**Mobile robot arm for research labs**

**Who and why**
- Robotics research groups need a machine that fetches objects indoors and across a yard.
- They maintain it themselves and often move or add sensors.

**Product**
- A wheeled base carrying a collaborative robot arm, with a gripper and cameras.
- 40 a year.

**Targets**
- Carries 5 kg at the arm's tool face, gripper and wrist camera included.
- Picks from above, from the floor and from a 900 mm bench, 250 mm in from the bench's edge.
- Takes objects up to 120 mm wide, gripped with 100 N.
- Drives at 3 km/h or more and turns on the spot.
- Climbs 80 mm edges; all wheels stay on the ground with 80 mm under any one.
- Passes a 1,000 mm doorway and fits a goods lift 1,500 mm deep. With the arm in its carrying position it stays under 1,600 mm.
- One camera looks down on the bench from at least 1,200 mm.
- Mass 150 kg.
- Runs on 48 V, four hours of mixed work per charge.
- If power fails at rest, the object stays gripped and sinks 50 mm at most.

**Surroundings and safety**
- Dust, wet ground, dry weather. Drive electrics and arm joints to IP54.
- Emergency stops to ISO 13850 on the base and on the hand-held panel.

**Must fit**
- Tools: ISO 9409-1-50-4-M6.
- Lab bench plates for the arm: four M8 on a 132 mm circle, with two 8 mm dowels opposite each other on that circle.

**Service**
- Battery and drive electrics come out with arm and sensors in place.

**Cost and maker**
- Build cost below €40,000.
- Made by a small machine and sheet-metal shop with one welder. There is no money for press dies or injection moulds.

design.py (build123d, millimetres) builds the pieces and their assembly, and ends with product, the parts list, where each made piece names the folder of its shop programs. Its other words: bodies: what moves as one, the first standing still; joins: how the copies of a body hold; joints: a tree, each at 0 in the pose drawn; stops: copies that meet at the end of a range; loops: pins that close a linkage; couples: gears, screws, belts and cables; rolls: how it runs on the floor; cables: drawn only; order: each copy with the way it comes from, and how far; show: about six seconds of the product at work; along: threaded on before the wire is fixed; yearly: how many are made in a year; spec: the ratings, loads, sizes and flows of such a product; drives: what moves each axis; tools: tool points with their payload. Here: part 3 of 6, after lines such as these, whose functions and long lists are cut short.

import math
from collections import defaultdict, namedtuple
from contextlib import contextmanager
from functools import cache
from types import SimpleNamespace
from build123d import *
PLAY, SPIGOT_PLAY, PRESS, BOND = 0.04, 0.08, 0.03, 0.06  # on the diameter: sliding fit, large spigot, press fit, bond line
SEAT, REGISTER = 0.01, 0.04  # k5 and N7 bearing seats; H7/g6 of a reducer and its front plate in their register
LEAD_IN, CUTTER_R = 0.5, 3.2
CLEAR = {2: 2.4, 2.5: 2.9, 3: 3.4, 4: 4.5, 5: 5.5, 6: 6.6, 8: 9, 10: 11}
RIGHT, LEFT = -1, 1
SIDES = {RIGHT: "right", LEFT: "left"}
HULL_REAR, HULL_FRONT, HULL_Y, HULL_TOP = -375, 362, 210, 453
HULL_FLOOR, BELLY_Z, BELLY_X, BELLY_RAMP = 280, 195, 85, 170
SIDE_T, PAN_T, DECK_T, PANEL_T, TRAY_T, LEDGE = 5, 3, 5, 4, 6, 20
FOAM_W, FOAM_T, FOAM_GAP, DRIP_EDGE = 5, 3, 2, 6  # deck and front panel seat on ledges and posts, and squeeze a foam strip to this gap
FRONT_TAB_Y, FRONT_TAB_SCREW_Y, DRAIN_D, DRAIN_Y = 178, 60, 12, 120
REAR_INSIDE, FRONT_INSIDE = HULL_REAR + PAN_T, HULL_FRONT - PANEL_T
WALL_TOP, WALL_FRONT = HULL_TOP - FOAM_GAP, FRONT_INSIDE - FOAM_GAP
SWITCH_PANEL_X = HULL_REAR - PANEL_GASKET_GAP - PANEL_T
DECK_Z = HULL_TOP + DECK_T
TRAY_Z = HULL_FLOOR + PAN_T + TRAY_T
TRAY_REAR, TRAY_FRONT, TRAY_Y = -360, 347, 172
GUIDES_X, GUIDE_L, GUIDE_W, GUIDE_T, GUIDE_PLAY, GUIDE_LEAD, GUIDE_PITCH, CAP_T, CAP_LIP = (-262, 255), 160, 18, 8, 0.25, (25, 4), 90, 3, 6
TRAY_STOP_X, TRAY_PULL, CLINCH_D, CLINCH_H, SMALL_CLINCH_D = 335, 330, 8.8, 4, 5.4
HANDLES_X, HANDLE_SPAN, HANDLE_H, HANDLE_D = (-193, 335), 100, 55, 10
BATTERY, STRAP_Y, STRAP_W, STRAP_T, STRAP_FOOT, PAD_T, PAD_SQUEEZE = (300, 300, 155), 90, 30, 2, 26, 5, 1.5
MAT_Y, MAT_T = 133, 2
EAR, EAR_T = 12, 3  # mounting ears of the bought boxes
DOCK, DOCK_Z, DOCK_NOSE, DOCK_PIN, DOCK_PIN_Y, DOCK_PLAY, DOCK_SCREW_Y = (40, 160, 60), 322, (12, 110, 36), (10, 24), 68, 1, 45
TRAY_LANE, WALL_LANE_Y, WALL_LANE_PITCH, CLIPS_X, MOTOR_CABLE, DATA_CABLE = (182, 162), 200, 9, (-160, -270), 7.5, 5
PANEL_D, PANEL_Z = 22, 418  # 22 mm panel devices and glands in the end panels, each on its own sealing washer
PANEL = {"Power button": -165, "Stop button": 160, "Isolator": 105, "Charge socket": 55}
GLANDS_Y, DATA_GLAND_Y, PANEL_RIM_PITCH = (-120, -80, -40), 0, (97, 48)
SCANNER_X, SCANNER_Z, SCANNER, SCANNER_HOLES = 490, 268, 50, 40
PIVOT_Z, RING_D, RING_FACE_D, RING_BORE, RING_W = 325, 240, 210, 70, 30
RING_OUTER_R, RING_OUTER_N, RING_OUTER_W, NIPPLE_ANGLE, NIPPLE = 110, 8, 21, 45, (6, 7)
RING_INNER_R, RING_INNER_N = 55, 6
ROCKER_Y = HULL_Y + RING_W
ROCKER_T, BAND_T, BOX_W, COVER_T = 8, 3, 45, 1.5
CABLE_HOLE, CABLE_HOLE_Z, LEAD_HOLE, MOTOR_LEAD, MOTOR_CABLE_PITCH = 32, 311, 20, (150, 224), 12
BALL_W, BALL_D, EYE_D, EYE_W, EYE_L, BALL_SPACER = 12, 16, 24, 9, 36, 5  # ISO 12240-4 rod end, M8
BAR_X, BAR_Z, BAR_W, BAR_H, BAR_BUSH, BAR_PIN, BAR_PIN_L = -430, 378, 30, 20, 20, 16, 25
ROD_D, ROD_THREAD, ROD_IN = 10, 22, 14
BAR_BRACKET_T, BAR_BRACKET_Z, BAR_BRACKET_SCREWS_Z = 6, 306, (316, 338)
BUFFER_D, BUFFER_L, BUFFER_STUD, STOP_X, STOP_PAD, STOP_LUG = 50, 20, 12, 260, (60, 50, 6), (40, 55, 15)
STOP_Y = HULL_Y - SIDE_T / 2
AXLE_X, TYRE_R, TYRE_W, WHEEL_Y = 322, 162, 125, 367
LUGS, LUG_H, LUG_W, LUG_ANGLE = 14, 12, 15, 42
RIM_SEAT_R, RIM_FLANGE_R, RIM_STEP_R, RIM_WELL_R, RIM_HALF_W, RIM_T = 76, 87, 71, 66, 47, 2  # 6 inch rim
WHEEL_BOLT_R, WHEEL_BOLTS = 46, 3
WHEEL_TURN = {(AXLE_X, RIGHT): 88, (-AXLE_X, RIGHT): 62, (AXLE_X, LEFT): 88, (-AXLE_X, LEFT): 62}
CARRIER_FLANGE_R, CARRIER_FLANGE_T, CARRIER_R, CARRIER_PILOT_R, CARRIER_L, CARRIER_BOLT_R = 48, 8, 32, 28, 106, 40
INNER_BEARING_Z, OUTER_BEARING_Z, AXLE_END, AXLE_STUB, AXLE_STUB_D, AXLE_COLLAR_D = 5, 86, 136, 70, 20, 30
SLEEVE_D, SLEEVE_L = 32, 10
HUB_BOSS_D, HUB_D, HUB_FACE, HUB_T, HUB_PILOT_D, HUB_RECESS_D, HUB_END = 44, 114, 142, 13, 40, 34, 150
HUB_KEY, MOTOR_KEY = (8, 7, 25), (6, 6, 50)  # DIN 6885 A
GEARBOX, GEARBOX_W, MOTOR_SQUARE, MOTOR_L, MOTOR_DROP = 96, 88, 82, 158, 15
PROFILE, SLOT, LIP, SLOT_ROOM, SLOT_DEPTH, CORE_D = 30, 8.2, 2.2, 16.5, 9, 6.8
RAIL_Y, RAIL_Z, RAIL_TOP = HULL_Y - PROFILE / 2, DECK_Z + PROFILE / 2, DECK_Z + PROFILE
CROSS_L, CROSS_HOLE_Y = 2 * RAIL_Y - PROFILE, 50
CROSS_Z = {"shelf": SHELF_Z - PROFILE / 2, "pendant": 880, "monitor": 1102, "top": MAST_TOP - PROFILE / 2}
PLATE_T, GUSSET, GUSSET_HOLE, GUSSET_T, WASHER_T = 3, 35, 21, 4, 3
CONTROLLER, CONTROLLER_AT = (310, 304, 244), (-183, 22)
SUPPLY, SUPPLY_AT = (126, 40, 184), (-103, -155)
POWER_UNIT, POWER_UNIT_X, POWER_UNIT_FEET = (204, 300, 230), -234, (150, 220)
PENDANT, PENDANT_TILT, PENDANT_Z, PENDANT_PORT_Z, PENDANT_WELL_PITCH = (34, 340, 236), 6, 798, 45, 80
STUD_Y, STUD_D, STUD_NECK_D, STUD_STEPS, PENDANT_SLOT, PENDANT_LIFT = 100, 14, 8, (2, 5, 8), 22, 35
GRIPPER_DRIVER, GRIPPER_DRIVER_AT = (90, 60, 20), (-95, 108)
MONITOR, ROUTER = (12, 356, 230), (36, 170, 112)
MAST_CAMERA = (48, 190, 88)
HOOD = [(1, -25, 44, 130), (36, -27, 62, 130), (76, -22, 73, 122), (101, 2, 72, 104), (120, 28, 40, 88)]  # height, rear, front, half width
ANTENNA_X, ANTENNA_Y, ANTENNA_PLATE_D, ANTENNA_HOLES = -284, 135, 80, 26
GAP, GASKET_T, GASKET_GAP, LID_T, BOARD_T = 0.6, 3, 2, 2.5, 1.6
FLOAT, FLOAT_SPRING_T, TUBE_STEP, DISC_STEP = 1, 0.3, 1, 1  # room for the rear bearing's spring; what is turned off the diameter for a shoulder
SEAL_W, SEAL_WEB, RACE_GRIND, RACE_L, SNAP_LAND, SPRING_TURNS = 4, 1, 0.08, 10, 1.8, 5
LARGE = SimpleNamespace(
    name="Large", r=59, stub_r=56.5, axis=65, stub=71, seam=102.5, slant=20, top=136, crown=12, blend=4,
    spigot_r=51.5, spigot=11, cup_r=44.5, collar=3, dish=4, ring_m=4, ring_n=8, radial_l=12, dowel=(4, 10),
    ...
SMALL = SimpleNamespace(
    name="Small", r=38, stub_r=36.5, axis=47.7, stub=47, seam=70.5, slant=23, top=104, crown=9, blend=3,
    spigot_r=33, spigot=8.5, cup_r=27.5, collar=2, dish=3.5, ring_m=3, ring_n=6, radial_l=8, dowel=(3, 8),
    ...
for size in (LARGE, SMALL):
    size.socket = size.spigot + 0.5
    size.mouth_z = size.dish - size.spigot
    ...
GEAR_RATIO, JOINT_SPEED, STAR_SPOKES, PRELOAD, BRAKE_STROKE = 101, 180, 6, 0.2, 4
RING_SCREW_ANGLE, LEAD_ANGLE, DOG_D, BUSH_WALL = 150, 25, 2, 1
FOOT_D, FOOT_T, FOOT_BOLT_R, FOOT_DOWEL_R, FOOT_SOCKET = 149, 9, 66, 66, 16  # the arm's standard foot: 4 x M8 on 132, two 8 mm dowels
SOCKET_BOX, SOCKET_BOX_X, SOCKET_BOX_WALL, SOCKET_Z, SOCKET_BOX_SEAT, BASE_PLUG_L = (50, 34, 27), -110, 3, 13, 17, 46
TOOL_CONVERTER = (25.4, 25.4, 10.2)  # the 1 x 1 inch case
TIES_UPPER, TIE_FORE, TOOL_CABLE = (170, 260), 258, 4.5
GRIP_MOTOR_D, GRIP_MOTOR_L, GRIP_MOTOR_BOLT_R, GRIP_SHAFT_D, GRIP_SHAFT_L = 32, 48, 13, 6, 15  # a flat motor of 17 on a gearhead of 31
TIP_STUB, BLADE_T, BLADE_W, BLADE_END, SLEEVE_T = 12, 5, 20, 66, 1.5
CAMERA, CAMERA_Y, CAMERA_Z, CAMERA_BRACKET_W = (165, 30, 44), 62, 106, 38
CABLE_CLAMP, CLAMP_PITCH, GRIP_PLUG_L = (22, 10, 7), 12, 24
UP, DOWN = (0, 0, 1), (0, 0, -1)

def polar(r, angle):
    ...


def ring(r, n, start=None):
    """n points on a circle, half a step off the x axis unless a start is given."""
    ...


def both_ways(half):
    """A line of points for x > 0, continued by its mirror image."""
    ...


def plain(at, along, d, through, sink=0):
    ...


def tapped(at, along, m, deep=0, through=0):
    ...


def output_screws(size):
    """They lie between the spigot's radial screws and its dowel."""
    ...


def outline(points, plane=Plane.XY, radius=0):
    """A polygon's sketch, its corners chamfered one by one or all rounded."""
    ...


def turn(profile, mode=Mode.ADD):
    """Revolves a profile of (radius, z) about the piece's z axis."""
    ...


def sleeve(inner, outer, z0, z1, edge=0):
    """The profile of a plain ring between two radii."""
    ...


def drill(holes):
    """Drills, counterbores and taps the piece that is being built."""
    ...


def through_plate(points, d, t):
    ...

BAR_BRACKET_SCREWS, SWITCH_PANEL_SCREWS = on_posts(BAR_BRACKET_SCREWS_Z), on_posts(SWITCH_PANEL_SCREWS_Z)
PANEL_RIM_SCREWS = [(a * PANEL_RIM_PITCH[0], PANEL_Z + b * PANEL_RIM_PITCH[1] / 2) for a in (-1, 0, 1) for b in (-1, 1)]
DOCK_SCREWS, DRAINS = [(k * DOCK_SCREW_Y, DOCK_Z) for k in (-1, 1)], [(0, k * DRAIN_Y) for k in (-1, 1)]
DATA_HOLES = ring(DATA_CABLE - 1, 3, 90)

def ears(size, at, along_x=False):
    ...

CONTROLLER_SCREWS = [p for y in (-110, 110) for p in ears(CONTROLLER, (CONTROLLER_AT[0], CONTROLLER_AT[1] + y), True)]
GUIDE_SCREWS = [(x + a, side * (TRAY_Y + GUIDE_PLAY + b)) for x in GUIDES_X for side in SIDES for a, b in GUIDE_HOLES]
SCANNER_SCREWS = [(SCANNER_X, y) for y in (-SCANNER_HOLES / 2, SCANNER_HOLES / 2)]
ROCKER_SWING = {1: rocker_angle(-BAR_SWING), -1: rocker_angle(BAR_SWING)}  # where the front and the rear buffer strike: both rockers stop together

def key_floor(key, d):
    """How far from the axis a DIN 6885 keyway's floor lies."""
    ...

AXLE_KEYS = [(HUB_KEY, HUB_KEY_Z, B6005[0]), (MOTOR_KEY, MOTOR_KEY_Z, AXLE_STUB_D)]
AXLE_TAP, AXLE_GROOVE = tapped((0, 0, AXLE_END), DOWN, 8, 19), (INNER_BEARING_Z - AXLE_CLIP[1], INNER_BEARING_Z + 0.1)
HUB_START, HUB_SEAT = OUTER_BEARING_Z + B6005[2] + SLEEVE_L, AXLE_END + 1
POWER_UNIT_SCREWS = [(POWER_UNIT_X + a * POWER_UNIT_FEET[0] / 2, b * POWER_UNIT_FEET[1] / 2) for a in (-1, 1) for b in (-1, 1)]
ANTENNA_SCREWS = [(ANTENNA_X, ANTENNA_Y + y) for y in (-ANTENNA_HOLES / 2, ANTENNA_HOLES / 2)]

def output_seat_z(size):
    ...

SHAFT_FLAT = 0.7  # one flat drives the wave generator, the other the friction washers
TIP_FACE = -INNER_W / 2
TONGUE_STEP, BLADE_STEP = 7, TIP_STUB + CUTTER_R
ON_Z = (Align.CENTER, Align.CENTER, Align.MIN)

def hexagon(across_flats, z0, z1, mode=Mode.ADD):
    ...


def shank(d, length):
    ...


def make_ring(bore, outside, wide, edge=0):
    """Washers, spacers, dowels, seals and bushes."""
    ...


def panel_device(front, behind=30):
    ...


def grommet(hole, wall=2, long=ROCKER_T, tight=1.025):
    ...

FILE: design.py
ROUND_PARTS = {
    "Power button": panel_device([(13, 0), (13, 4, 1), (9, 4), (9, 9, 1), (0, 9)]),
    "Stop button": panel_device([(15, 0), (15, 8), (8, 8), (8, 14), (20, 14, 1), (20, 24, 5), (0, 24)]),
    "Isolator": panel_device([(19, 0), (19, 6, 1), (12, 6), (11, 22, 2), (0, 22)]),
    "Charge socket": panel_device([(15, 0), (15, 12, 1), (10, 12), (10, 3), (0, 3)]),
    "Cable gland": [(6.2, -12), (PANEL_D / 2, -12), (PANEL_D / 2, 0), (14, 0), (14, 5), (12.5, 5), (12.5, 20, 3), (6.2, 20)],
    "Large grommet": grommet(CABLE_HOLE),
    "Small grommet": grommet(LEAD_HOLE),
    **{f"{s.name} tube grommet": grommet(s.tube_d - 2 * s.tube_wall, 1.2, 5) for s in (LARGE, SMALL)},
    "Buffer": [*shank(10, BUFFER_STUD), (5, 0), (BUFFER_D / 2, 0), (BUFFER_D / 2, BUFFER_L, 2), (0, BUFFER_L)],
    "Drain valve": [(4, -PAN_T), (1.025 * DRAIN_D / 2, -PAN_T, 0.5), (1.025 * DRAIN_D / 2, 0), (9, 0), (9, 2, 0.5), (5.5, 2), (2, 11), (0.5, 11), (4, 2)],
    "Clinch nut M4": [(2, -0.9), (SMALL_CLINCH_D / 2, -0.9), (SMALL_CLINCH_D / 2, 0), (3.95, 0), (3.95, 2), (2, 2)],
    "Bar bush": [((BAR_PIN + PLAY) / 2, 0), (12, 0), (12, 2), (BAR_BUSH / 2 + 0.022, 2), (BAR_BUSH / 2 + 0.022, BAR_PIN_L, LEAD_IN),
    ((BAR_PIN + PLAY) / 2, BAR_PIN_L)],
    "Bar pin": [*shank(12, 18), (6, 0), (BAR_PIN / 2, 0), (BAR_PIN / 2, BAR_PIN_L + 0.2), (12, BAR_PIN_L + 0.2), (12, BAR_PIN_L + 11, 1), (0, BAR_PIN_L + 11)],
    "Hub cap": [(0, 1.5), (15.5, 1.5), (15.5, -6), (17.4, -6, 0.6), (17.4, 0), (20, 0), (19, 3), (0, 3.5)],
    "Clinch nut": [(3, -2.2), (CLINCH_D / 2 + 0.02, -2.2), (CLINCH_D / 2 + 0.02, 0), (5.5, 0), (5.5, CLINCH_H, 0.4), (3, CLINCH_H)],
    "Stop screw": [*shank(6, 12), (3, 0), (12, 0, 0.5), (12, 5, 0.5), (0, 5)],
    "Coil peg": [*shank(6, 10), (3, 0), (6, 0), (6, 58), (10, 58), (10, 62, 1), (0, 62)],
    "Rear camera": [*shank(6, 7), (3, 0), (8, 0), (8, 6), (4, 6), (4, 12), (10, 14), (10, 30), (5, 40), (0, 40)],
    "Base socket": [(0, -12), (7, -12, 0.5), (7, -2), (10, -2), (10, 0), (FOOT_SOCKET / 2, 0), (FOOT_SOCKET / 2, 8), (5, 8), (5, 5), (0, 5)],
    "Base plug": [(0, -BASE_PLUG_L), (7, -BASE_PLUG_L, 1), (9, -30), (9, -16), (10, -16, 0.6), (10, -2, 0.6), (7, -2), (7, -12), (0, -12)],
    "Tool socket": [(0, -8), (4, -8), (4, 0), (5, 0), (5, 2), (4, 2), (4, 8), (2.8, 8), (2.8, 3), (0, 3)],
    "Gripper socket": [(0, -8), (4, -8), (4, 0), (5, 0), (5, 2), (4, 2), (4, 8), (0, 8)],
}


def build_seal(profile, holes, d):
    """A gland or grommet whose rubber closes round its cables."""
    (_, low), *outside, (_, high) = profile
    with BuildPart() as seal:
        turn([(0, low), *outside, (0, high)])
        drill([plain((x, y, high), DOWN, d, high - low) for x, y in holes])
    return seal.part


@cache
def make_data_gland():
    return build_seal(ROUND_PARTS["Cable gland"], DATA_HOLES, DATA_CABLE)


@cache
def make_scanner_gland():  # split: the lead's M12 plug passes the panel and the nut, and the gland closes behind it
    return build_seal(ROUND_PARTS["Cable gland"], [(0, 0)], DATA_CABLE)


@cache
def make_sealing_grommet():
    return build_seal(grommet(CABLE_HOLE, long=SIDE_T, tight=1.065), ring(MOTOR_CABLE_PITCH / 2, 2, 0), MOTOR_CABLE)


@cache
def make_cable_clip():
    """z runs along the cables, x off the wall."""
    off = HULL_Y - SIDE_T - WALL_LANE_Y
    with BuildPart() as clip:
        with BuildSketch():
            with Locations((off, 0)):
                RectangleRounded(2 * off, 2.5 * WALL_LANE_PITCH, 1)
                with GridLocations(0, WALL_LANE_PITCH, 1, 2):
                    Circle(MOTOR_CABLE / 2, mode=Mode.SUBTRACT)
        extrude(amount=10, both=True)
    return clip.part


@cache
def make_deck_seal():
    """Under the deck, on the side walls and the rear wall."""
    half = [(WALL_FRONT, HULL_Y), (REAR_INSIDE - FOAM_W, HULL_Y)], [(REAR_INSIDE, HULL_Y - FOAM_W), (WALL_FRONT, HULL_Y - FOAM_W)]
    with BuildPart() as seal:
        extrude(outline([*half[0], *((x, -y) for x, y in half[0][::-1] + half[1][::-1]), *half[1]]), -FOAM_T)
    return seal.part


@cache
def make_front_seal():
    """Behind the front panel, on the edges of walls, floor and deck."""
    with BuildPart() as seal:
        with BuildSketch(Plane.YZ):
            Rectangle(2 * HULL_Y, DECK_Z - HULL_FLOOR)
            Rectangle(2 * (HULL_Y - FOAM_W), DECK_Z - HULL_FLOOR - 2 * FOAM_W, mode=Mode.SUBTRACT)
        extrude(amount=-FOAM_T)
    return seal.part


# ---------------------------------------------------------------- bought units of the base
def slewing_outer_holes():
    return [tapped((x, y, 0), UP, 6, through=RING_OUTER_W) for x, y in ring(RING_OUTER_R, RING_OUTER_N)]

def slewing_inner_holes():
    return [tapped((x, y, RING_W), DOWN, 6, 12) for x, y in ring(RING_INNER_R, RING_INNER_N, 0)]


@cache
def make_slewing_outer():
    with BuildPart() as outer:
        turn([(98, 0), (RING_D / 2, 0), (RING_D / 2, RING_OUTER_W, 1), (98, RING_OUTER_W), (98, 14), (101, 14), (101, 7), (98, 7)])
        with BuildSketch(Plane((*polar(RING_D / 2 - 1, NIPPLE_ANGLE), RING_OUTER_W / 2), z_dir=(*polar(1, NIPPLE_ANGLE), 0))):  # the grease nipple
            Circle(NIPPLE[0] / 2)
        extrude(amount=NIPPLE[1] + 1)
        drill(slewing_outer_holes())
    return outer.part


@cache
def make_slewing_inner():
    with BuildPart() as inner:
        turn([(RING_BORE / 2, 14), (86, 14), (86, 2), (97.95, 2), (97.95, 7.05), (100.95, 7.05), (100.95, 13.95), (97.95, 13.95), (97.95, 23),
                (RING_FACE_D / 2, 23), (RING_FACE_D / 2, RING_W, 1), (RING_BORE / 2, RING_W)])
        drill(slewing_inner_holes())
    return inner.part


def gear_motor_holes():
    return [tapped((x, y, s * GEARBOX_W / 2), (0, 0, -s), 6, 14) for s in (-1, 1) for x, y in ring(CARRIER_BOLT_R, 4)]


@cache
def make_gear_motor():
    """The motor lies along -x, below the axle; either face of the gearbox mounts."""
    with BuildPart() as case:
        with BuildSketch():
            RectangleRounded(GEARBOX, GEARBOX, 14)
            with Locations((-GEARBOX / 2 + 5, -MOTOR_DROP)):
                Rectangle(22, MOTOR_SQUARE + 2)
        extrude(amount=GEARBOX_W / 2, both=True)
        square = [(y + -MOTOR_DROP, z, 9) for y, z in ring(MOTOR_SQUARE / math.sqrt(2), 4)]
        extrude(outline(square, Plane.YZ.offset(-GEARBOX / 2)), -MOTOR_L)
        Hole(17.55)
        Cylinder(22.05, GEARBOX_W - 20, mode=Mode.SUBTRACT)
        drill(gear_motor_holes())
    return case.part


@cache
def make_gear_motor_shaft():
    with BuildPart() as shaft:
        Cylinder(17.5, GEARBOX_W)
        Cylinder(22, GEARBOX_W - 20.1)
        Hole(AXLE_STUB_D / 2)
        Box(AXLE_STUB_D / 2 + 2.8, MOTOR_KEY[0], GEARBOX_W, align=(Align.MIN, Align.CENTER, Align.CENTER), mode=Mode.SUBTRACT)
    return shaft.part


RIM_DISC_Z = ROCKER_Y + HUB_FACE - WHEEL_Y


@cache
def make_rim():
    w, t = RIM_HALF_W, RIM_T
    steps = [(RIM_WELL_R, 20), (RIM_STEP_R, 24), (RIM_STEP_R, 32), (RIM_SEAT_R, 36)]
    wall = [*steps, (RIM_SEAT_R, w), (RIM_FLANGE_R, w), (RIM_FLANGE_R, w + 6), (RIM_FLANGE_R - 3, w + 6), (RIM_FLANGE_R - 5, w + t),
            (RIM_SEAT_R - t, w + t), *((r - t, z + t / 2) for r, z in steps[::-1])]
    disc = [(RIM_WELL_R - t, RIM_DISC_Z + 3), (HUB_PILOT_D / 2 + 0.1, RIM_DISC_Z + 3), (HUB_PILOT_D / 2 + 0.1, RIM_DISC_Z), (RIM_WELL_R - t, RIM_DISC_Z)]
    with BuildPart() as rim:
        turn(wall + disc + [(r, -z) for r, z in wall[::-1]])
        drill([plain((x, y, RIM_DISC_Z + 3), DOWN, CLEAR[10], 3) for x, y in ring(WHEEL_BOLT_R, WHEEL_BOLTS, 0)])
    return rim.part


def tyre_section(crown, half_w, bead_w, bead_r):
    """Bead, bulging side wall, shoulder and crown."""
    with BuildSketch(Plane.XZ) as sketch:
        with BuildLine():
            Polyline((RIM_FLANGE_R + 1, -bead_w), (bead_r, -bead_w), (bead_r, bead_w), (RIM_FLANGE_R + 1, bead_w))
            for k in (-1, 1):
                ThreePointArc((RIM_FLANGE_R + 1, k * bead_w), (crown - 44, k * half_w), (crown - 26, k * (half_w - 1.5)))
            Polyline(*[(r, z) for z, r in both_ways([(half_w / 3, crown), (half_w - 6, crown - 8), (half_w - 1.5, crown - 26)])])
        make_face()
    return sketch.sketch.face()


@cache
def make_tyre():
    """A bar-lug tyre: two staggered rows of slanted lugs."""
    half, root = TYRE_W / 2, TYRE_R - LUG_H
    with BuildPart() as lug:
        with BuildSketch(Plane.YZ.offset(root - 40)):
            with Locations((0, half / 2 + 2)):
                Rectangle(LUG_W, 2 * half, rotation=LUG_ANGLE)
        extrude(amount=60)
        turn([(root - 3, 1), (TYRE_R, 1), (TYRE_R, 26), (TYRE_R - 5, half - 1), (root - 12, half - 1), (root - 12, half - 11), (root - 3, 18)], Mode.INTERSECT)
    rows = [lug.part, lug.part.mirror(Plane.XY).rotate(Axis.Z, 180 / LUGS)]
    with BuildPart() as tyre:
        revolve(tyre_section(root, half, RIM_HALF_W, RIM_SEAT_R), Axis.Z)
        add([row.rotate(Axis.Z, 360 * k / LUGS + 3) for row in rows for k in range(LUGS)])
        turn([(r, z) for z, r in both_ways([(half / 3, root - 7), (half - 13, root - 15), (half - 8, root - 38), (RIM_HALF_W - 9, RIM_FLANGE_R + 2),
                (RIM_HALF_W - 9, RIM_SEAT_R - 1)])], Mode.SUBTRACT)
    return tyre.part


@cache
def make_rod_eye():
    with BuildPart() as eye:
        Cylinder(EYE_D / 2, EYE_W)
        add(Plane.YZ.location * Solid.revolve(outline([(0, 9), (4.4, 9), (6.2, 18), (6.2, EYE_L - 6), (7.5, EYE_L - 6), (7.5, EYE_L), (0, EYE_L)], Plane.XZ),
                360, Axis.Z))
        Sphere(BALL_D / 2 + 0.03, mode=Mode.SUBTRACT)
        drill([ROD_EYE_THREAD])
    return eye.part


ROD_EYE_THREAD = tapped((EYE_L, 0, 0), (-1, 0, 0), 8, ROD_IN + 2)


@cache
def make_rod_ball():
    with BuildPart() as ball:
        Sphere(BALL_D / 2)
        Box(BALL_D + 2, BALL_D + 2, BALL_W, mode=Mode.INTERSECT)
        Hole(4.02)
    return ball.part


def handle_holes():
    return [tapped((0, k * HANDLE_SPAN / 2, 0), UP, 5, 9) for k in (-1, 1)]


@cache
def make_handle():
    half, top = HANDLE_SPAN / 2, HANDLE_H - HANDLE_D / 2
    with BuildPart() as handle:
        with BuildLine(Plane.YZ) as path:
            FilletPolyline((-half, 0), (-half, top), (half, top), (half, 0), radius=15)
        with BuildSketch():
            with Locations((0, -half)):
                Circle(HANDLE_D / 2)
        sweep(path=path.line)
        drill(handle_holes())
    return handle.part


PAD_Z = BATTERY[2] - STRAP_T - PAD_T + PAD_SQUEEZE


@cache
def make_strap_pad():
    with BuildPart() as pad:
        end = BATTERY[0] / 2
        half = [(end + PAD_T, PAD_T, 4), (end + PAD_T, -50), (end, -50), (end, 0)]
        extrude(outline([(-x, *rest) for x, *rest in half[::-1]] + half, Plane.XZ), STRAP_W / 2, both=True)
    return pad.part


@cache
def make_battery_mat():
    with BuildPart() as mat:
        Box(BATTERY[0], STRAP_W, MAT_T, align=ON_Z)
    return mat.part


@cache
def make_battery():
    with BuildPart() as battery:
        Box(*BATTERY, align=ON_Z)
        with Locations(*[(0, y, BATTERY[2]) for y in (-STRAP_Y, STRAP_Y)]):
            Box(BATTERY[0], STRAP_W + 1, 2 * (BATTERY[2] - PAD_Z), mode=Mode.SUBTRACT)
        with Locations(*[(BATTERY[0] / 2, y, 110) for y in (-25, 25)]):  # terminals
            Box(16, 22, 22)
    return battery.part


@cache
def make_box(size, fins=0, m=4):
    """A cased unit with an ear on each side."""
    with BuildPart() as box:
        Box(*size, align=ON_Z)
        chamfer(box.edges().group_by(Axis.Z)[-1], 2)
        Box(min(size[0], 40), size[1] + 2 * EAR, EAR_T, align=ON_Z)
        if fins:
            with Locations((0, 0, size[2])):
                with GridLocations(10, 0, fins, 1):
                    Box(5, size[1], 12, mode=Mode.SUBTRACT)
        drill(through_plate(ears(size, (0, 0)), CLEAR[m], EAR_T))
    return box.part


def dock_nose(face, play=0):
    """The contact block and two pointed guide pins, which stand out toward -x of a face."""
    (deep, wide, high), (d, long) = DOCK_NOSE, DOCK_PIN
    with BuildPart() as nose:
        with BuildSketch(Plane.YZ.offset(face.X)):
            with Locations((0, face.Z)):
                RectangleRounded(wide + 2 * play, high + 2 * play, 3)
        extrude(amount=-deep)
        pin = Solid.revolve(outline([(0, 0), (d / 2 + play, 0), (d / 2 + play, long, 0.3 * d), (0, long)], Plane.XZ), 360, Axis.Z)
        add([Plane(face + Vector(0, k * DOCK_PIN_Y, 0), z_dir=(-1, 0, 0)).location * pin for k in (-1, 1)])
    return nose.part


@cache
def make_dock_plug():
    """Every lead between tray and hull passes here, and parts when the tray is drawn."""
    with BuildPart() as plug:
        add(make_box(DOCK))
        add(dock_nose(Vector(-DOCK[0] / 2, 0, DOCK_Z - TRAY_Z)))
    return plug.part


def dock_socket_holes():
    return [tapped((0, y, 0), (1, 0, 0), 6, 18) for y, _ in DOCK_SCREWS]


@cache
def make_dock_socket():
    """Its contacts float, and find the plug by the guide pins."""
    with BuildPart() as socket:
        Box(*DOCK, align=(Align.MIN, Align.CENTER, Align.CENTER))
        add(dock_nose(Vector(DOCK[0], 0, 0), DOCK_PLAY / 2), mode=Mode.SUBTRACT)
        drill(dock_socket_holes())
    return socket.part


def scanner_holes():
    return [tapped((0, y, 0), UP, 4, 7) for _, y in SCANNER_SCREWS]


@cache
def make_scanner():
    with BuildPart() as scanner:
        with BuildSketch():
            RectangleRounded(SCANNER, SCANNER, 5)
        extrude(amount=20)
        turn([(0, 20), (23, 20), (21, 44), (22, 44), (22, 50, 2), (0, 50)])
        drill(scanner_holes())
    return scanner.part


# ---------------------------------------------------------------- bought units of the rack
@cache
def make_controller():
    long, wide, high = CONTROLLER
    screws = [(x - CONTROLLER_AT[0], y - CONTROLLER_AT[1]) for x, y in CONTROLLER_SCREWS]
    with BuildPart() as case:
        Box(*CONTROLLER, align=ON_Z)
        fillet(case.edges().filter_by(Axis.Z), 6)
        with BuildSketch(Plane.XY.offset(high - 26)):  # the door's seam
            RectangleRounded(long, wide, 6)
            Rectangle(long - 6, wide - 6, mode=Mode.SUBTRACT)
        extrude(amount=2, mode=Mode.SUBTRACT)
        with Locations(*screws):
            Box(EAR + 2, 30, EAR_T, align=ON_Z)
        drill(through_plate(screws, CLEAR[5], EAR_T))
    return case.part


@cache
def make_controller_plug():
    with BuildPart() as plug:
        Box(24, 60, 40, align=(Align.MIN, Align.CENTER, Align.CENTER))
        chamfer(plug.edges().group_by(Axis.X)[-1], 3)
    return plug.part


@cache
def make_arm_supply():
    with BuildPart() as supply:
        Box(*SUPPLY, align=ON_Z)
        with Locations((0, -SUPPLY[1] / 2, 0)):
            with GridLocations(10, 0, 12, 1):
                Box(6, 32, SUPPLY[2], align=ON_Z, mode=Mode.SUBTRACT)
        with Locations((0, 0, 0)):
            Box(SUPPLY[0] + 2 * EAR, 20, EAR_T, align=ON_Z)
        drill(through_plate(ears(SUPPLY, (0, 0), True), CLEAR[5], EAR_T))
    return supply.part


def power_unit_holes():
    front = [tapped((POWER_UNIT[0] / 2, y, z), (-1, 0, 0), 4, 7) for z, y in ears(GRIPPER_DRIVER, GRIPPER_DRIVER_AT[::-1])]
    return [tapped((x - POWER_UNIT_X, y, 0), UP, 6, 10) for x, y in POWER_UNIT_SCREWS] + front


POWER_PANEL = Plane.XZ.offset(POWER_UNIT[1] / 2 - 5)
HANGER_Z, HANGER_R = 158, 33
POWER_TERMINALS, TERMINAL_PITCH, POWER_KNOB, POWER_DISPLAY, POWER_USB = [(-57, 116), (-57, 178)], 20, (37, 190), (65, 188), (67, 123)


@cache
def make_power_unit():
    long, wide, high = POWER_UNIT
    with BuildPart() as unit:
        extrude(outline(both_ways([(long / 2 - 6, high - 4), (long / 2, high - 50), (long / 2, 0)]), Plane.XZ, 12), wide / 2, both=True)
        extrude(outline(both_ways([(long / 2 - 18, high - 18), (long / 2 - 12, high - 54), (long / 2 - 12, 12)]), POWER_PANEL, 8), 5, mode=Mode.SUBTRACT)
        handle = [(24, high + 16), (long / 2 - 14, high + 1), (long / 2 - 14, high - 6), (long / 2 - 24, high - 6), (24, high + 8)]
        extrude(outline(both_ways(handle[:4]) + [handle[4], (-handle[4][0], handle[4][1])], Plane.XZ.offset(wide / 2 - 42)), 36)
        with Locations((0, 42 - wide / 2 - 18, high + 3)):  # the handle's middle post
            Box(48, 36, 18)
        with BuildSketch(POWER_PANEL):  # sockets, switches and the knob
            with Locations((40, 123), (56, 72), (48, 38)):
                RectangleRounded(30, 20, 3)
            with Locations((-66, 200)):
                RectangleRounded(26, 10, 2)
            with Locations(POWER_KNOB):
                Circle(10)
        extrude(amount=3)
        with BuildSketch(POWER_PANEL):  # the display's window and two USB ports
            with Locations(POWER_DISPLAY):
                RectangleRounded(22, 16, 2)
            with Locations(POWER_USB):
                with GridLocations(0, 14, 1, 2):
                    Rectangle(13, 6)
        extrude(amount=-3, mode=Mode.SUBTRACT)
        drill(power_unit_holes())
    return unit.part


@cache
def make_power_unit_hanger():
    with BuildPart() as hanger:
        with BuildSketch(POWER_PANEL):
            with Locations((0, HANGER_Z)):
                Circle(HANGER_R)
                Circle(HANGER_R - 7, mode=Mode.SUBTRACT)
                Rectangle(3 * HANGER_R, 2 * HANGER_R, align=(Align.CENTER, Align.MAX), mode=Mode.SUBTRACT)
        extrude(amount=32)
    return hanger.part


@cache
def make_power_unit_grip():
    """The fold-down pull handle that hangs in the arch."""
    with BuildPart() as grip:
        with BuildSketch(POWER_PANEL):
            with Locations((-2, HANGER_Z / 2 + 19)):
                SlotOverall(HANGER_Z + 8, 44, rotation=90)
        extrude(amount=26)
        fillet(grip.edges().group_by(Axis.Y)[0], 8)
    return grip.part


@cache
def make_power_unit_terminals():
    """A pair of binding posts on their base."""
    with BuildPart() as terminals:
        with BuildSketch(POWER_PANEL):
            SlotCenterToCenter(TERMINAL_PITCH, 18)
        extrude(amount=2)
        with BuildSketch(POWER_PANEL):
            with GridLocations(TERMINAL_PITCH, 0, 2, 1):
                Circle(7)
        extrude(amount=10)
    return terminals.part


def cross_bar_threads(plane, deep=11):
    """A device's two threads for the screws that go through a cross bar."""
    return [tapped(plane.from_local_coords((0, y, 0)), plane.z_dir, 6, deep) for y in (-CROSS_HOLE_Y, CROSS_HOLE_Y)]


BEHIND = Plane((0, 0, 0), x_dir=UP, z_dir=(-1, 0, 0))
PENDANT_FRAME = Pos(-28 - PENDANT[0] / 2, 0, PENDANT_Z - CROSS_Z["pendant"]) * Rot(0, PENDANT_TILT, 0)
PENDANT_STOP = PENDANT_FRAME * Pos(-PENDANT[0] / 2, -128, 16) * Rot(0, -90, 0)


@cache
def make_pendant():
    with BuildPart() as pendant:
        with BuildSketch(Plane.YZ):
            RectangleRounded(PENDANT[1], PENDANT[2], 22)
        extrude(amount=PENDANT[0] / 2, both=True)
        fillet(pendant.edges().group_by(Axis.X)[0] + pendant.edges().group_by(Axis.X)[-1], 6)
        with Locations((-PENDANT[0] / 2, 26, 0)):  # the screen
            Box(3, 246, 186, mode=Mode.SUBTRACT)
        with BuildSketch(Plane.XZ.offset(PENDANT[1] / 2)):  # the port's recess between two screw wells
            with Locations((0, PENDANT_PORT_Z)):
                RectangleRounded(16, 32, 3)
                with GridLocations(0, PENDANT_WELL_PITCH, 1, 2):
                    Circle(3.5)
        extrude(amount=-4, mode=Mode.SUBTRACT)
        add(PENDANT_FRAME * pendant.part, mode=Mode.REPLACE)
        with Locations((0, 0, 20 - PENDANT_SLOT)):  # its hanger, with two T-slots that are open below
            Box(28, 2 * STUD_Y + 40, 40, align=(Align.MAX, Align.CENTER, Align.CENTER))
        flange, neck, head = STUD_STEPS
        for near, far, wide in ((0, flange + 0.2, STUD_D + 0.4), (0, neck, STUD_NECK_D), (neck - 0.1, head + 0.4, STUD_D + 0.4)):
            with BuildSketch(Plane.YZ.offset(-near)):
                with Locations((-STUD_Y, -15), (STUD_Y, -15)):
                    SlotCenterToCenter(30, wide, rotation=90)
            extrude(amount=near - far, mode=Mode.SUBTRACT)
    return pendant.part


@cache
def make_hanging_stud():
    (flange, neck, head), r = STUD_STEPS, STUD_D / 2
    with BuildPart() as stud:
        turn([*shank(6, 7), (3, 0), (r, 0), (r, flange, 0.5), (STUD_NECK_D / 2, flange), (STUD_NECK_D / 2, neck), (r, neck, 0.8), (r, head, 0.8), (0, head)])
        hexagon(4, head - 3.5, head, Mode.SUBTRACT)
    return stud.part


@cache
def make_pendant_stop():
    with BuildPart() as button:
        turn([(0, 0), (9, 0), (9, 9), (18, 9, 1), (18, 21, 5), (0, 21)])
    return button.part


@cache
def make_monitor():
    with BuildPart() as monitor:
        with BuildSketch(Plane.YZ.offset(-4)):
            RectangleRounded(MONITOR[1], MONITOR[2], 6)
        extrude(amount=-MONITOR[0])
        Box(4, 150, 90, align=(Align.MAX, Align.CENTER, Align.CENTER))
        with Locations((-4 - MONITOR[0], 0, 0)):
            Box(1, MONITOR[1] - 14, MONITOR[2] - 30, mode=Mode.SUBTRACT)
        drill(cross_bar_threads(BEHIND, 11.5))
    return monitor.part


ROUTER_SCREW_Y = ROUTER[1] / 2 + 9


@cache
def make_router():
    with BuildPart() as router:
        with Locations((EAR_T + 4, 0, 6)):
            Box(ROUTER[0] - 4, ROUTER[1], ROUTER[2], align=(Align.MIN, Align.CENTER, Align.CENTER))
        fillet(router.edges().filter_by(Axis.X), 8)
        for k in (-1, 1):
            with Locations((0, k * (ROUTER_SCREW_Y - 6), 0)):
                Box(EAR_T, 30, 26, align=(Align.MIN, Align.CENTER, Align.CENTER))
            with Locations((EAR_T, k * (ROUTER_SCREW_Y - 16), 0)):
                Box(4, 10, 26, align=(Align.MIN, Align.CENTER, Align.CENTER))
        with Locations((ROUTER[0] + EAR_T, 0, 6)):
            with GridLocations(0, 14, 1, 10):
                Box(4, 5, ROUTER[2] - 30, mode=Mode.SUBTRACT)
        drill([plain((0, k * ROUTER_SCREW_Y, 0), (1, 0, 0), CLEAR[6], EAR_T) for k in (-1, 1)])
    return router.part


@cache
def make_mast_camera():
    deep, wide, high = MAST_CAMERA
    with BuildPart() as camera:
        Box(PROFILE, 130, 30, align=ON_Z)
        with Locations((deep / 2 - 3, 0, 26)):
            Box(deep, wide, high - 26, align=ON_Z)
        with BuildSketch(Plane.YZ.offset(deep - 3)):
            with Locations((-60, 58), (0, 58), (60, 58)):
                Circle(11)
        extrude(amount=-3, mode=Mode.SUBTRACT)
        drill(cross_bar_threads(Plane.XY))
    return camera.part


@cache
def make_hood():
    """A sewn cover that is dropped over the mast camera."""
    def section(z, rear, front, half, wall=0):
        cut = min(14, (front - rear) / 4)
        return outline([(x, y, cut) for x, y in ((rear + wall, -half + wall), (front - wall, -half + wall), (front - wall, half - wall),
                (rear + wall, half - wall))], Plane.XY.offset(z))

    share = (MAST_CAMERA[2] - HOOD[2][0]) / (HOOD[3][0] - HOOD[2][0])
    ceiling = [a + (b - a) * share for a, b in zip(*HOOD[2:4])]
    with BuildPart() as hood:
        loft([section(*row) for row in HOOD], ruled=True)
        loft([section(*row, wall=2) for row in (*HOOD[:3], ceiling)], ruled=True, mode=Mode.SUBTRACT)
    return hood.part


def antenna_holes():
    return [tapped((0, y - ANTENNA_Y, 0), UP, 4, 7) for _, y in ANTENNA_SCREWS]


@cache
def make_antenna():
    with BuildPart() as antenna:
        turn([(0, 0), (ANTENNA_PLATE_D / 2 - 2, 0), (ANTENNA_PLATE_D / 2 - 2, 5), (27, 7), (22, 21, 3), (0, 22)])
        drill(antenna_holes())
    return antenna.part


# ---------------------------------------------------------------- bought units of the arm, each in its module's coordinates
def sized(name):
    return LARGE if name == "Large" else SMALL


@cache
def make_flexspline(name):
    """The hat-shaped flexspline with the crossed-roller bearing's outer ring."""
    s = sized(name)
    race, middle = s.out_r + 0.05, (s.gear_z + s.gear_end) / 2
    with BuildPart() as part:
        turn([(s.flex_r, s.cam_z), (s.flex_r + 0.5, s.cam_z), (s.flex_r + 0.5, s.gear_end - 0.8), (race, s.gear_end - 0.8), (race, middle + 2),
                (race + 2, middle), (race, middle - 2),
              (race, s.gear_z), (s.gear_r - REGISTER / 2, s.gear_z), (s.gear_r - REGISTER / 2, s.gear_end, 0.3), (s.flex_r, s.gear_end)])
        drill([plain((x, y, s.gear_z), UP, CLEAR[s.ring_m], s.gear_end - s.gear_z) for x, y in ring(s.gear_bolt_r, s.ring_n)])
    return part.part


def circular_spline_holes(size):
    return [tapped((x, y, 0), UP, size.ring_m, size.out_l + output_seat_z(size) + 1.5) for x, y in output_screws(size)]


@cache
def make_circular_spline(name):
    """The circular spline with the crossed-roller bearing's inner ring."""
    s = sized(name)
    middle = (s.gear_z + s.gear_end) / 2
    with BuildPart() as part:
        turn([(s.flex_r + 0.7, 0), (s.out_r, 0, 0.3), (s.out_r, middle - 2), (s.out_r + 2, middle), (s.out_r, middle + 2),
                (s.out_r, s.gear_end - 1.3), (s.flex_r + 0.7, s.gear_end - 1.3)])
        drill(circular_spline_holes(s))
    return part.part


@cache
def make_wave_generator(name):
    """A rigid plug on a hub: the inner seal sits in its nose, and the outer seal runs on the hub."""
    s = sized(name)
    bore, hub, seal, floor, back = s.end_d / 2, s.seal[0] / 2, s.tube_seal / 2, s.cam_z + SEAL_W, s.cam_z + s.cam_w
    with BuildPart() as cam:
        turn([(seal, s.cam_z, 0.3), (s.flex_r - 0.1, s.cam_z), (s.flex_r - 0.1, back), (hub, back), (hub, s.front_z, 0.4), (bore, s.front_z, 0.3), (bore, floor),
                (seal, floor)])
        with Locations((bore - SHAFT_FLAT + 0.02, 0, s.shaft_z)):
            Box(2, 0.7 * s.end_d, s.cam_flat - 0.2, align=(Align.MIN, Align.CENTER, Align.MIN))
    return cam.part


@cache
def make_stator(name):
    s = sized(name)
    (first, last), outside = s.stack, s.stator_r - BOND / 2
    half = lambda z, k: [(s.air_r, z), (s.air_r + 1.5, z), (s.air_r + 1.5, z + k * s.turns, 1), (outside - 3, z + k * s.turns, 1), (outside - 3, z),
            (outside, z)]
    with BuildPart() as stator:
        turn(half(first, -1) + half(last, 1)[::-1])
    return stator.part


def make_magnet_rotor(size):
    return make_ring(size.magnet_bore, 2 * size.air_r - 1, size.stack[1] - size.stack[0])


@cache
def make_code_disc(name):
    s = sized(name)
    bore, high = (s.end_d - DISC_STEP) / 2, s.shaft_end - s.disc_z
    with BuildPart() as disc:
        turn([(bore, 0), (bore + 3.5, 0), (bore + 3.5, high - 1), (s.disc_r, high - 1), (s.disc_r, high), (bore, high)])
    return disc.part


def build_wave_spring(bore, outside, high, t, waves):
    """A wave washer between two radii, drawn a little into what it presses on."""
    rise, steps = high + PRELOAD - t, range(0, 360, 15)
    wave = lambda r, z: Edge.make_spline([Vector(*polar(r, a), z + rise * math.sin(math.radians(waves * a / 2)) ** 2) for a in steps], periodic=True)
    rims = [wave(bore, 0), wave(outside, 0), wave(outside, t), wave(bore, t)]
    with BuildPart() as spring:
        add(Solid(Shell([Face.make_surface_from_curves(a, b) for a, b in zip(rims, rims[1:] + rims[:1])])))
    return spring.part


@cache
def make_wave_spring(name):
    """Flat wire, wound crest to crest with three and a half waves a turn. It squeezes the brake star between its friction washers,
    and is soft enough that 0.4 mm of scatter or wear in the stack change its force by 15 % at most."""
    s = sized(name)
    t, high, last = s.spring_t, s.spring_h + PRELOAD, 360 * (SPRING_TURNS - 1)
    ceiling = lambda a: t + (high - 2 * t) * a / last if a < last else high
    floor = lambda a: ceiling(a - 360) + 0.03 if a >= 360 else 0
    wave = lambda a: floor(a) + (ceiling(a) - t - floor(a)) * math.sin(math.radians(1.75 * a)) ** 2
    rims = [Edge.make_spline([Vector(*polar(r, a), z + wave(a)) for a in range(0, last + 346, 15)])
            for r, z in ((s.end_d / 2 + 0.3, 0), (s.spring_d / 2, 0), (s.spring_d / 2, t), (s.end_d / 2 + 0.3, t))]
    ends = [Face(Wire.make_polygon([rim @ at for rim in rims])) for at in (0, 1)]
    with BuildPart() as spring:
        add(Solid(Shell(ends + [Face.make_surface_from_curves(a, b) for a, b in zip(rims, rims[1:] + rims[:1])])))
    return spring.part


@cache
def make_bearing_spring(name):
    """It presses on the floating outer ring, and so takes the end play out of both rotor bearings."""
    s = sized(name)
    return build_wave_spring(s.bearing[1] / 2 - 2.5, s.bearing[1] / 2 - 0.1, FLOAT, FLOAT_SPRING_T, s.waves)


@cache
def make_tube_bush(name):
    """It steadies the cable tube in the board's hole, at the output's 30 rpm."""
    s = sized(name)
    bore, outside = s.journal / 2 + 0.05, s.journal / 2 + BUSH_WALL + PRESS / 2
    with BuildPart() as bush:
        turn([(bore, -1.4, 0.3), (outside, -1.4, 0.3), (outside, BOARD_T), (outside + 1, BOARD_T), (outside + 1, BOARD_T + 1), (bore, BOARD_T + 1)])
    return bush.part


@cache
def make_circlip(groove_d, t, wide):
    """It is smaller than its groove, and grips the groove's floor."""
    r = (groove_d - PRELOAD) / 2
    with BuildPart() as clip:
        with BuildSketch():
            Circle(r + wide)
            with Locations((r + 1.8, -2.6), (r + 1.8, 2.6)):
                Circle(2)
                Circle(0.8, mode=Mode.SUBTRACT)
            Circle(r, mode=Mode.SUBTRACT)
            Rectangle(2 * r, 1.6, align=(Align.MIN, Align.CENTER), mode=Mode.SUBTRACT)
        extrude(amount=t)
    return clip.part


@cache
def make_snap_ring(groove_d, t, wide):
    """A bore ring without lugs, which clears the thin bearing's inner ring; it is larger than its groove."""
    r = (groove_d + PRELOAD) / 2
    with BuildPart() as clip:
        with BuildSketch():
            Circle(r)
            Circle(r - wide, mode=Mode.SUBTRACT)
            Rectangle(2 * r, r / 2, align=(Align.MIN, Align.CENTER), mode=Mode.SUBTRACT)
        extrude(amount=t)
    return clip.part


def encoder_ring_thread(size):
    r, high = size.magnet
    return tapped((*polar(r, RING_SCREW_ANGLE), high / 2), (*polar(-1, RING_SCREW_ANGLE), 0), 3, through=r - size.journal / 2 + 0.2)


@cache
def make_encoder_ring(name):
    """A dog screw holds it on the cable tube, so that the board under it can be changed without losing the joint's zero."""
    s = sized(name)
    with BuildPart() as part:
        turn(sleeve((s.journal + 2 * PLAY) / 2, s.magnet[0], 0, s.magnet[1], 0.3))
        drill([encoder_ring_thread(s)])
    return part.part


@cache
def make_tool_converter():
    with BuildPart() as case:
        Box(*TOOL_CONVERTER, align=ON_Z)
        fillet(case.edges().filter_by(Axis.Z), 1.5)
    return case.part


def pin_frame(size):
    """On the solenoid's front face, with z toward the star."""
    return Plane((0, size.solenoid[1] / 2, size.star_z + size.star_t / 2 - size.web[1]), z_dir=(0, 1, 0)).location


def brake_pin_profile(size, play=0, stroke=0):
    r, back = size.pin_d / 2 + play, 2 - size.solenoid[1]
    return [(0, back - play), (r + 0.5, back - play), (r + 0.5, back + 3 + stroke + play), (r, back + 3 + stroke + play), (r, 1.2), (0, 1.2)]


@cache
def make_brake_pin(name):
    with BuildPart() as pin:
        turn(brake_pin_profile(sized(name)))
    return pin.part


@cache
def make_solenoid(name):
    s = sized(name)
    wide, long, high = s.solenoid
    with BuildPart() as solenoid:
        Box(wide, long, high, align=ON_Z)
        Box(2 * s.solenoid_ear + 2 * s.solenoid_m + 0.6, 2 * s.solenoid_m + 1, 1.5, align=ON_Z)
        add(pin_frame(s) * Solid.revolve(outline(brake_pin_profile(s, 0.04, BRAKE_STROKE), Plane.XZ), 360, Axis.Z), mode=Mode.SUBTRACT)
        drill(through_plate([(k * s.solenoid_ear, 0) for k in (-1, 1)], CLEAR[s.solenoid_m], 1.5))
    return solenoid.part


@cache
def make_flat_ring(name):
    """It covers the joint's gap and the ring of screws, stretched by 2 %."""
    s = sized(name)
    free, outside = 0.979 * s.stub_r, 1.036 * s.stub_r
    with BuildPart() as band:
        turn([(free, 4 - s.spigot), (s.stub_r, 1 - s.spigot), (outside, 1 - s.spigot, 0.8), (outside, GAP - 0.2), (free, GAP - 0.2)])
    return band.part


@cache
def make_cable_tie(d):
    """It goes round a tube and the two tool cables on its x side."""
    with BuildPart() as tie:
        for grown, mode in ((1.2, Mode.ADD), (0, Mode.SUBTRACT)):
            with BuildSketch():
                Circle(d / 2 + grown)
                with Locations((d / 2 + 1.5, 0)):
                    RectangleRounded(2 * TOOL_CABLE + 2 * grown, 3 * TOOL_CABLE + 2 * grown, 3 + grown)
            extrude(amount=2.4, both=True, mode=mode)
    return tie.part


GRIP_PLUG_Z = 13


@cache
def make_gripper_plug():
    """An angled plug, moulded on its cable; its knurled nut locks it on the socket."""
    with BuildPart() as plug:
        turn([(4, 2.5), (5, 2.5, 0.3), (5, 8.5), (4.5, 8.5), (4.5, GRIP_PLUG_Z + 4.5, 1.5), (0, GRIP_PLUG_Z + 4.5), (0, 8), (4, 8)])
        with BuildSketch(Plane.YZ):
            with Locations((0, GRIP_PLUG_Z)):
                Circle(4)
        extrude(amount=GRIP_PLUG_L, taper=2)
    return plug.part


@cache
def make_cable_clamp():
    """It takes the pull of both outer cables off their plugs; one screw frees them."""
    wide, long, high = CABLE_CLAMP
    with BuildPart() as clamp:
        with BuildSketch(Plane.XZ):
            with Locations((0, high / 2)):
                RectangleRounded(wide, high, 2)
                with GridLocations(CLAMP_PITCH, 0, 2, 1):
                    Circle(TOOL_CABLE / 2, mode=Mode.SUBTRACT)
        extrude(amount=long / 2, both=True)
        drill(through_plate([(0, 0)], CLEAR[4], high))
    return clamp.part


def grip_motor_holes():
    return [tapped((x, y, 0), DOWN, 3, 6) for x, y in ring(GRIP_MOTOR_BOLT_R, 4, 0)]


@cache
def make_grip_motor():
    with BuildPart() as motor:
        turn([(0, -GRIP_MOTOR_L), (GRIP_MOTOR_D / 2, -GRIP_MOTOR_L, 1), (GRIP_MOTOR_D / 2, 0), (7.98, 0), (7.98, 2), (3.03, 2), (3.03, -6), (5.05, -6),
                (5.05, -10.1), (0, -10.1)])
        drill(grip_motor_holes())
    return motor.part


@cache
def make_grip_motor_shaft():
    with BuildPart() as shaft:
        turn([(0, -10.05), (5, -10.05), (5, -6.05), (GRIP_SHAFT_D / 2, -6.05), (GRIP_SHAFT_D / 2, GRIP_SHAFT_L, 0.4), (0, GRIP_SHAFT_L)])
        with Locations((0, GRIP_SHAFT_D / 2 + 0.5, GRIP_SHAFT_L)):
            Box(GRIP_SHAFT_D, 2, 16, mode=Mode.SUBTRACT)
    return shaft.part


@cache
def make_finger_sleeve():
    with BuildPart() as cap:
        with Locations((TIP_FACE + BLADE_T / 2, BLADE_STEP, 0)):
            Box(BLADE_T + 2 * SLEEVE_T, BLADE_END - BLADE_STEP + SLEEVE_T, BLADE_W + 2 * SLEEVE_T, align=(Align.CENTER, Align.MIN, Align.CENTER))
            fillet(cap.edges(), 1)
            Box(BLADE_T, BLADE_END - BLADE_STEP, BLADE_W, align=(Align.CENTER, Align.MIN, Align.CENTER), mode=Mode.SUBTRACT)
    return cap.part


WRIST_CAMERA_THREAD = tapped((0, 0, 0), (0, 1, 0), 6, 8)


@cache
def make_wrist_camera():
    wide, high, deep = CAMERA
    with BuildPart() as camera:
        with BuildSketch():
            with Locations((0, high / 2)):
                RectangleRounded(wide, high, 7)
        extrude(amount=deep / 2, both=True)
        fillet(camera.edges().group_by(Axis.Z)[0], 4)
        with BuildSketch(Plane.XY.offset(deep / 2)):
            with Locations((-38, high / 2), (12, high / 2), (38, high / 2)):
                Circle(6)
        extrude(amount=-1.5, mode=Mode.SUBTRACT)
        for k in (-1, 1):  # a sunk panel in each end
            with BuildSketch(Plane.YZ.offset(k * wide / 2)):
                with Locations((high / 2, -4)):
                    RectangleRounded(high - 16, deep / 2, 2)
            extrude(amount=-k, mode=Mode.SUBTRACT)
        drill([WRIST_CAMERA_THREAD])
    return camera.part


# ---------------------------------------------------------------- the places of all copies, in the order of assembly
# Every screw and nut without a locking insert goes in with medium thread locker.
places, bodies, joins, joints, couples, loops, drives, cables = defaultdict(list), defaultdict(list), [], [], [], [], [], []
order, stops = [], []
benches = [order]
X, Y, Z = Vector(1, 0, 0), Vector(0, 1, 0), Vector(0, 0, 1)
FLIP = Rot(180, 0, 0)


def numbers(vector):
    return [round(v, 5) + 0.0 for v in vector]


def heading(frame, way=UP):
    return (frame * Pos(*way)).position - frame.position


def aim(at, way, x_dir=None):
    return Plane(origin=Vector(at), x_dir=x_dir, z_dir=Vector(way)).location


def place(piece, body, frame):
    places[piece].append(frame)
    bodies[body].append(f"{piece}-{len(places[piece])}")
    return bodies[body][-1]


def coming_from(way, travel, then=()):
    return {"path": [numbers(move) for move in (Vector(way) * travel, *then)]} if then else {"from": numbers(way), "travel": travel}


def step(copies, way, travel, then=()):
    benches[-1].append({"put": copies, **coming_from(way, travel, then)} if benches[-1] else {"put": copies})
    return copies


def put(piece, body, *frames, way=UP, travel=80, then=()):
    """Copies of a piece, each coming in along its own axis 'way', and before that by the moves 'then'; those that come the same way go in one step."""
    steps = defaultdict(list)
    for frame in frames:
        steps[tuple(numbers(heading(frame, way)))].append(place(piece, body, frame))
    copies = [name for coming, names in steps.items() for name in step(names, coming, travel, then)]
    return copies if len(frames) > 1 else copies[0]


def put_unit(parts, frame, way=UP, travel=80):
    """The parts of one bought unit: (piece, body), or (piece, body, place)."""
    return step([place(piece, body, own[0] if own else frame) for piece, body, *own in parts], heading(frame, way), travel)


def put_screws(piece, body, frame, points, z, way=UP):
    return put(piece, body, *[frame * aim((x, y, z), way) for x, y in points], travel=70)


def put_bearing(name, inner, outer, frame, way):
    return put_unit([(f"Inner ring {name}", inner), (f"Outer ring {name}", outer)], frame, way, 60)


@contextmanager
def aside(name, way, travel, then=()):
    """What is put inside this block is built on the bench, and then goes in as one."""
    benches.append([])
    yield
    steps = benches.pop()
    benches[-1].append({"group": name, "steps": steps})
    first = not any("put" in s for s in benches[-1])
    benches[-1].append({"put": [f"@{name}"], **({} if first else coming_from(way, travel, then))})


def spring_in(piece, body, frame, seat):
    """A circlip or snap ring, sprung into its groove."""
    benches[-1].append({"put": [clip := place(piece, body, frame)], "in_place": "opened"})
    join(clip, seat, "clamp")


def join(a, b, how):
    joins.append([a, b, how])


def hinge(name, on, moves, frame, **words):
    joints.append({"name": name, "type": "hinge", "on": on, "moves": moves, "at": numbers(frame.position), "axis": numbers(heading(frame)), **words})


def on_side(side, y, t):
    """The place of a flat piece that is drawn in x and z, and lies from y to y + t off the middle."""
    return Plane.XZ.offset(y if side == RIGHT else -y - t).location

def side_screws(piece, body, side, points, y, outward=1):
    return put(piece, body, *[aim((x, side * y, z), Y * side * outward) for x, z in points], travel=70)


def cable(d, *corners, finish="black rubber"):
    """A cable through corners (body, point), each rounded to a little over three diameters."""
    points = [Vector(p) for _, p in corners]
    ways = [(b - a).normalized() for a, b in zip(points, points[1:])]
    through = [(corners[0][0], points[0], ways[0])]
    for (body, _), corner, into, out in zip(corners[1:], points[1:], ways, ways[1:]):
        back = 3.25 * d * math.tan(math.radians(into.get_angle(out)) / 2)
        through += [(body, corner - into * back, into), (body, corner + out * back, out)]
    through.append((corners[-1][0], points[-1], ways[-1]))
    kept = [p for p, after in zip(through, through[1:]) if (after[1] - p[1]).dot(p[2]) > 0.5] + through[-1:]
    cables.append({"d": d, "finish": finish, "through": [[body, numbers(p), numbers(way)] for body, p, way in kept]})


def hanging(d, *stops, finish="black rubber"):
    """A cable that hangs in a smooth curve through stops (body, point), or (body, point, direction) where it is held."""
    points = [Vector(stop[1]) for stop in stops]
    ways = [(b - a).normalized() for a, b in zip(points, points[1:])]
    slopes = [ways[0], *((a + b).normalized() for a, b in zip(ways, ways[1:])), ways[-1]]
    cables.append({"d": d, "finish": finish,
            "through": [[body, numbers(p), numbers(held[0] if held else way)] for (body, _, *held), p, way in zip(stops, points, slopes)]})


def on(body, *points, frame=Location()):
    return [(body, (frame * Pos(*p)).position) for p in points]


HULL = "hull"


def fit_panel_device(piece, frame):
    put(piece, HULL, frame)
    put("Panel nut", HULL, frame * Pos(0, 0, -PANEL_T) * FLIP, travel=40)


def put_on_washers(piece, *frames, **words):
    """Screws or nuts that bear across a profile's slot."""
    put("Heavy washer", HULL, *frames, **words)
    put(piece, HULL, *[frame * Pos(0, 0, WASHER_T) for frame in frames], **words)


def fit_hull():
    pan = put("Hull pan", HULL, Location())
    for side in SIDES:
        with aside(f"{SIDES[side]} wall", Y * side, 60):
            wall = put("Hull side", HULL, on_side(side, HULL_Y - SIDE_T, SIDE_T))
            ledge = put("Ledge", HULL, Pos(0, side * RAIL_Y, HULL_TOP - LEDGE / 2), way=(0, -side, 0))
            posts = put("Corner post", HULL, *[Pos(x, side * RAIL_Y, 0) for x in (REAR_INSIDE + LEDGE / 2, FRONT_INSIDE - LEDGE / 2)], way=(0, -side, 0))
        pads = put("Stop pad", HULL, *[Pos(end * STOP_X, side * STOP_Y, HULL_FLOOR) * FLIP for end in ROCKER_SWING], travel=30)
        for piece in (pan, ledge, *posts, *pads):
            join(piece, wall, "weld")  # TIG fillets; the pan's run unbroken inside the tub
    for nut in put("Clinch nut M4", HULL, *[aim((REAR_INSIDE, y, z), X) for y, z in PANEL_RIM_SCREWS], travel=20):
        join(nut, pan, "press")
    for valve in put_screws("Drain valve", HULL, Location(), DRAINS, BELLY_Z, DOWN):
        join(valve, pan, "press")
    for wall, side in enumerate(SIDES, 1):
        lane = [aim((x, side * (HULL_Y - SIDE_T), CABLE_HOLE_Z + WALL_LANE_PITCH / 2), X, -Y * side) for x in CLIPS_X]
        for clip in put("Cable clip", HULL, *lane, way=X, travel=30):
            join(clip, f"Hull side-{wall}", "glue")
    join(put("Clinch nut", HULL, Pos(TRAY_STOP_X, 0, HULL_FLOOR) * FLIP, travel=20), pan, "press")
    guides = [Pos(x, side * (TRAY_Y + GUIDE_PLAY), HULL_FLOOR + PAN_T) * Rot(0, 0, 90 - 90 * side) for x in GUIDES_X for side in SIDES]
    put("Tray guide", HULL, *guides, way=-Y, travel=40)
    put("Guide cap", HULL, *[at * Pos(0, 0, GUIDE_T) for at in guides], way=-Y, travel=40)
    put_screws("Cap screw M6x25", HULL, Location(), GUIDE_SCREWS, HULL_FLOOR, DOWN)
    for side in SIDES:
        nuts = [Pos(x, y, HULL_FLOOR + PAN_T + GUIDE_T + CAP_T) for x, y in GUIDE_SCREWS if y * side > 0]
        put("Lock nut M6", HULL, *nuts, travel=20, then=[-Y * side * 40, Z * 160])
    put("Bar bracket", HULL, Location(), way=-X)
    put("Cap screw M6x25", HULL, *[aim((HULL_REAR - BAR_BRACKET_T, y, z), -X) for y, z in BAR_BRACKET_SCREWS])
    put("Dock socket", HULL, Pos(REAR_INSIDE, 0, DOCK_Z), way=X)
    put("Cap screw M6x25", HULL, *[aim((HULL_REAR - BAR_BRACKET_T, y, z), -X) for y, z in DOCK_SCREWS])
    with aside("switch panel", -X, 60):
        panel = put("Switch panel", HULL, Plane.YZ.offset(SWITCH_PANEL_X).location)
        for piece, y in [*PANEL.items(), *(("Cable gland", y) for y in GLANDS_Y), ("Data gland", DATA_GLAND_Y)]:
            fit_panel_device(piece, aim((SWITCH_PANEL_X, y, PANEL_Z), -X, Y))
        join(put("Panel gasket", HULL, Plane.YZ.offset(SWITCH_PANEL_X + PANEL_T).location, travel=50), panel, "glue")
    put("Button screw M6x16", HULL, *[aim((SWITCH_PANEL_X, y, z), -X) for y, z in SWITCH_PANEL_SCREWS])
    put("Cap screw M4x12", HULL, *[aim((SWITCH_PANEL_X, y, z), -X) for y, z in PANEL_RIM_SCREWS])


def fit_wheel_drive(side, x):
    """Axle, bearings and gear motor at one end of a rocker. Only the carrier locates the axle: the hollow shaft floats on its greased stub."""
    rocker, wheel = f"{SIDES[side]} rocker", wheel_name(side, x)
    still = aim((x, side * ROCKER_Y, TYRE_R), Y * side, X)
    turned = wheel_frame(side, x)
    with aside(f"{wheel} axle", Y * side, 160):
        axle = put("Axle", wheel, turned)
        outer = put_bearing("6005", wheel, rocker, still * Pos(0, 0, OUTER_BEARING_Z), UP)
        carrier = put("Bearing carrier", rocker, still, way=DOWN, travel=190)
        inner = put_bearing("6005", wheel, rocker, still * Pos(0, 0, INNER_BEARING_Z), DOWN)
        spring_in("Axle circlip", wheel, turned * Pos(0, 0, AXLE_GROOVE[0]), axle)
        seal = put("Axle seal", rocker, still * Pos(0, 0, CARRIER_L - 7))
        put("Seal sleeve", wheel, turned * Pos(0, 0, HUB_START - SLEEVE_L))
        for (key, z, d), piece in zip(AXLE_KEYS, ("Hub key", "Motor key")):
            join(put(piece, wheel, turned * Pos(key_floor(key, d), 0, z), way=X, travel=20), axle, "press")
    for inner_ring, outer_ring in (outer, inner):
        join(inner_ring, axle, "press")
        join(outer_ring, carrier, "press")
    join(seal, carrier, "press")
    front = 1 if x > 0 else -1
    case = aim((x, side * (ROCKER_Y - GEARBOX_W / 2), TYRE_R), -Y * front, X * front)
    motor = put_unit([("Gear motor", rocker), ("Gear motor shaft", wheel, turned * Pos(0, 0, -GEARBOX_W / 2))], case, (0, 0, side * front), 90)
    put_screws("Cap screw M6x25", rocker, still, ring(CARRIER_BOLT_R, 4), ROCKER_T + CARRIER_FLANGE_T)
    hinge(wheel, rocker, wheel, aim(still.position, Y))
    drives.append({"joint": wheel, "by": motor, "rated": 50, "peak": 120, "speed": 360, "brake": True})


def wheel_name(side, x):
    return f"{'front' if x > 0 else 'rear'} {SIDES[side]} wheel"


def wheel_frame(side, x):
    return aim((x, side * ROCKER_Y, TYRE_R), Y * side, X) * Rot(0, 0, WHEEL_TURN[x, side])
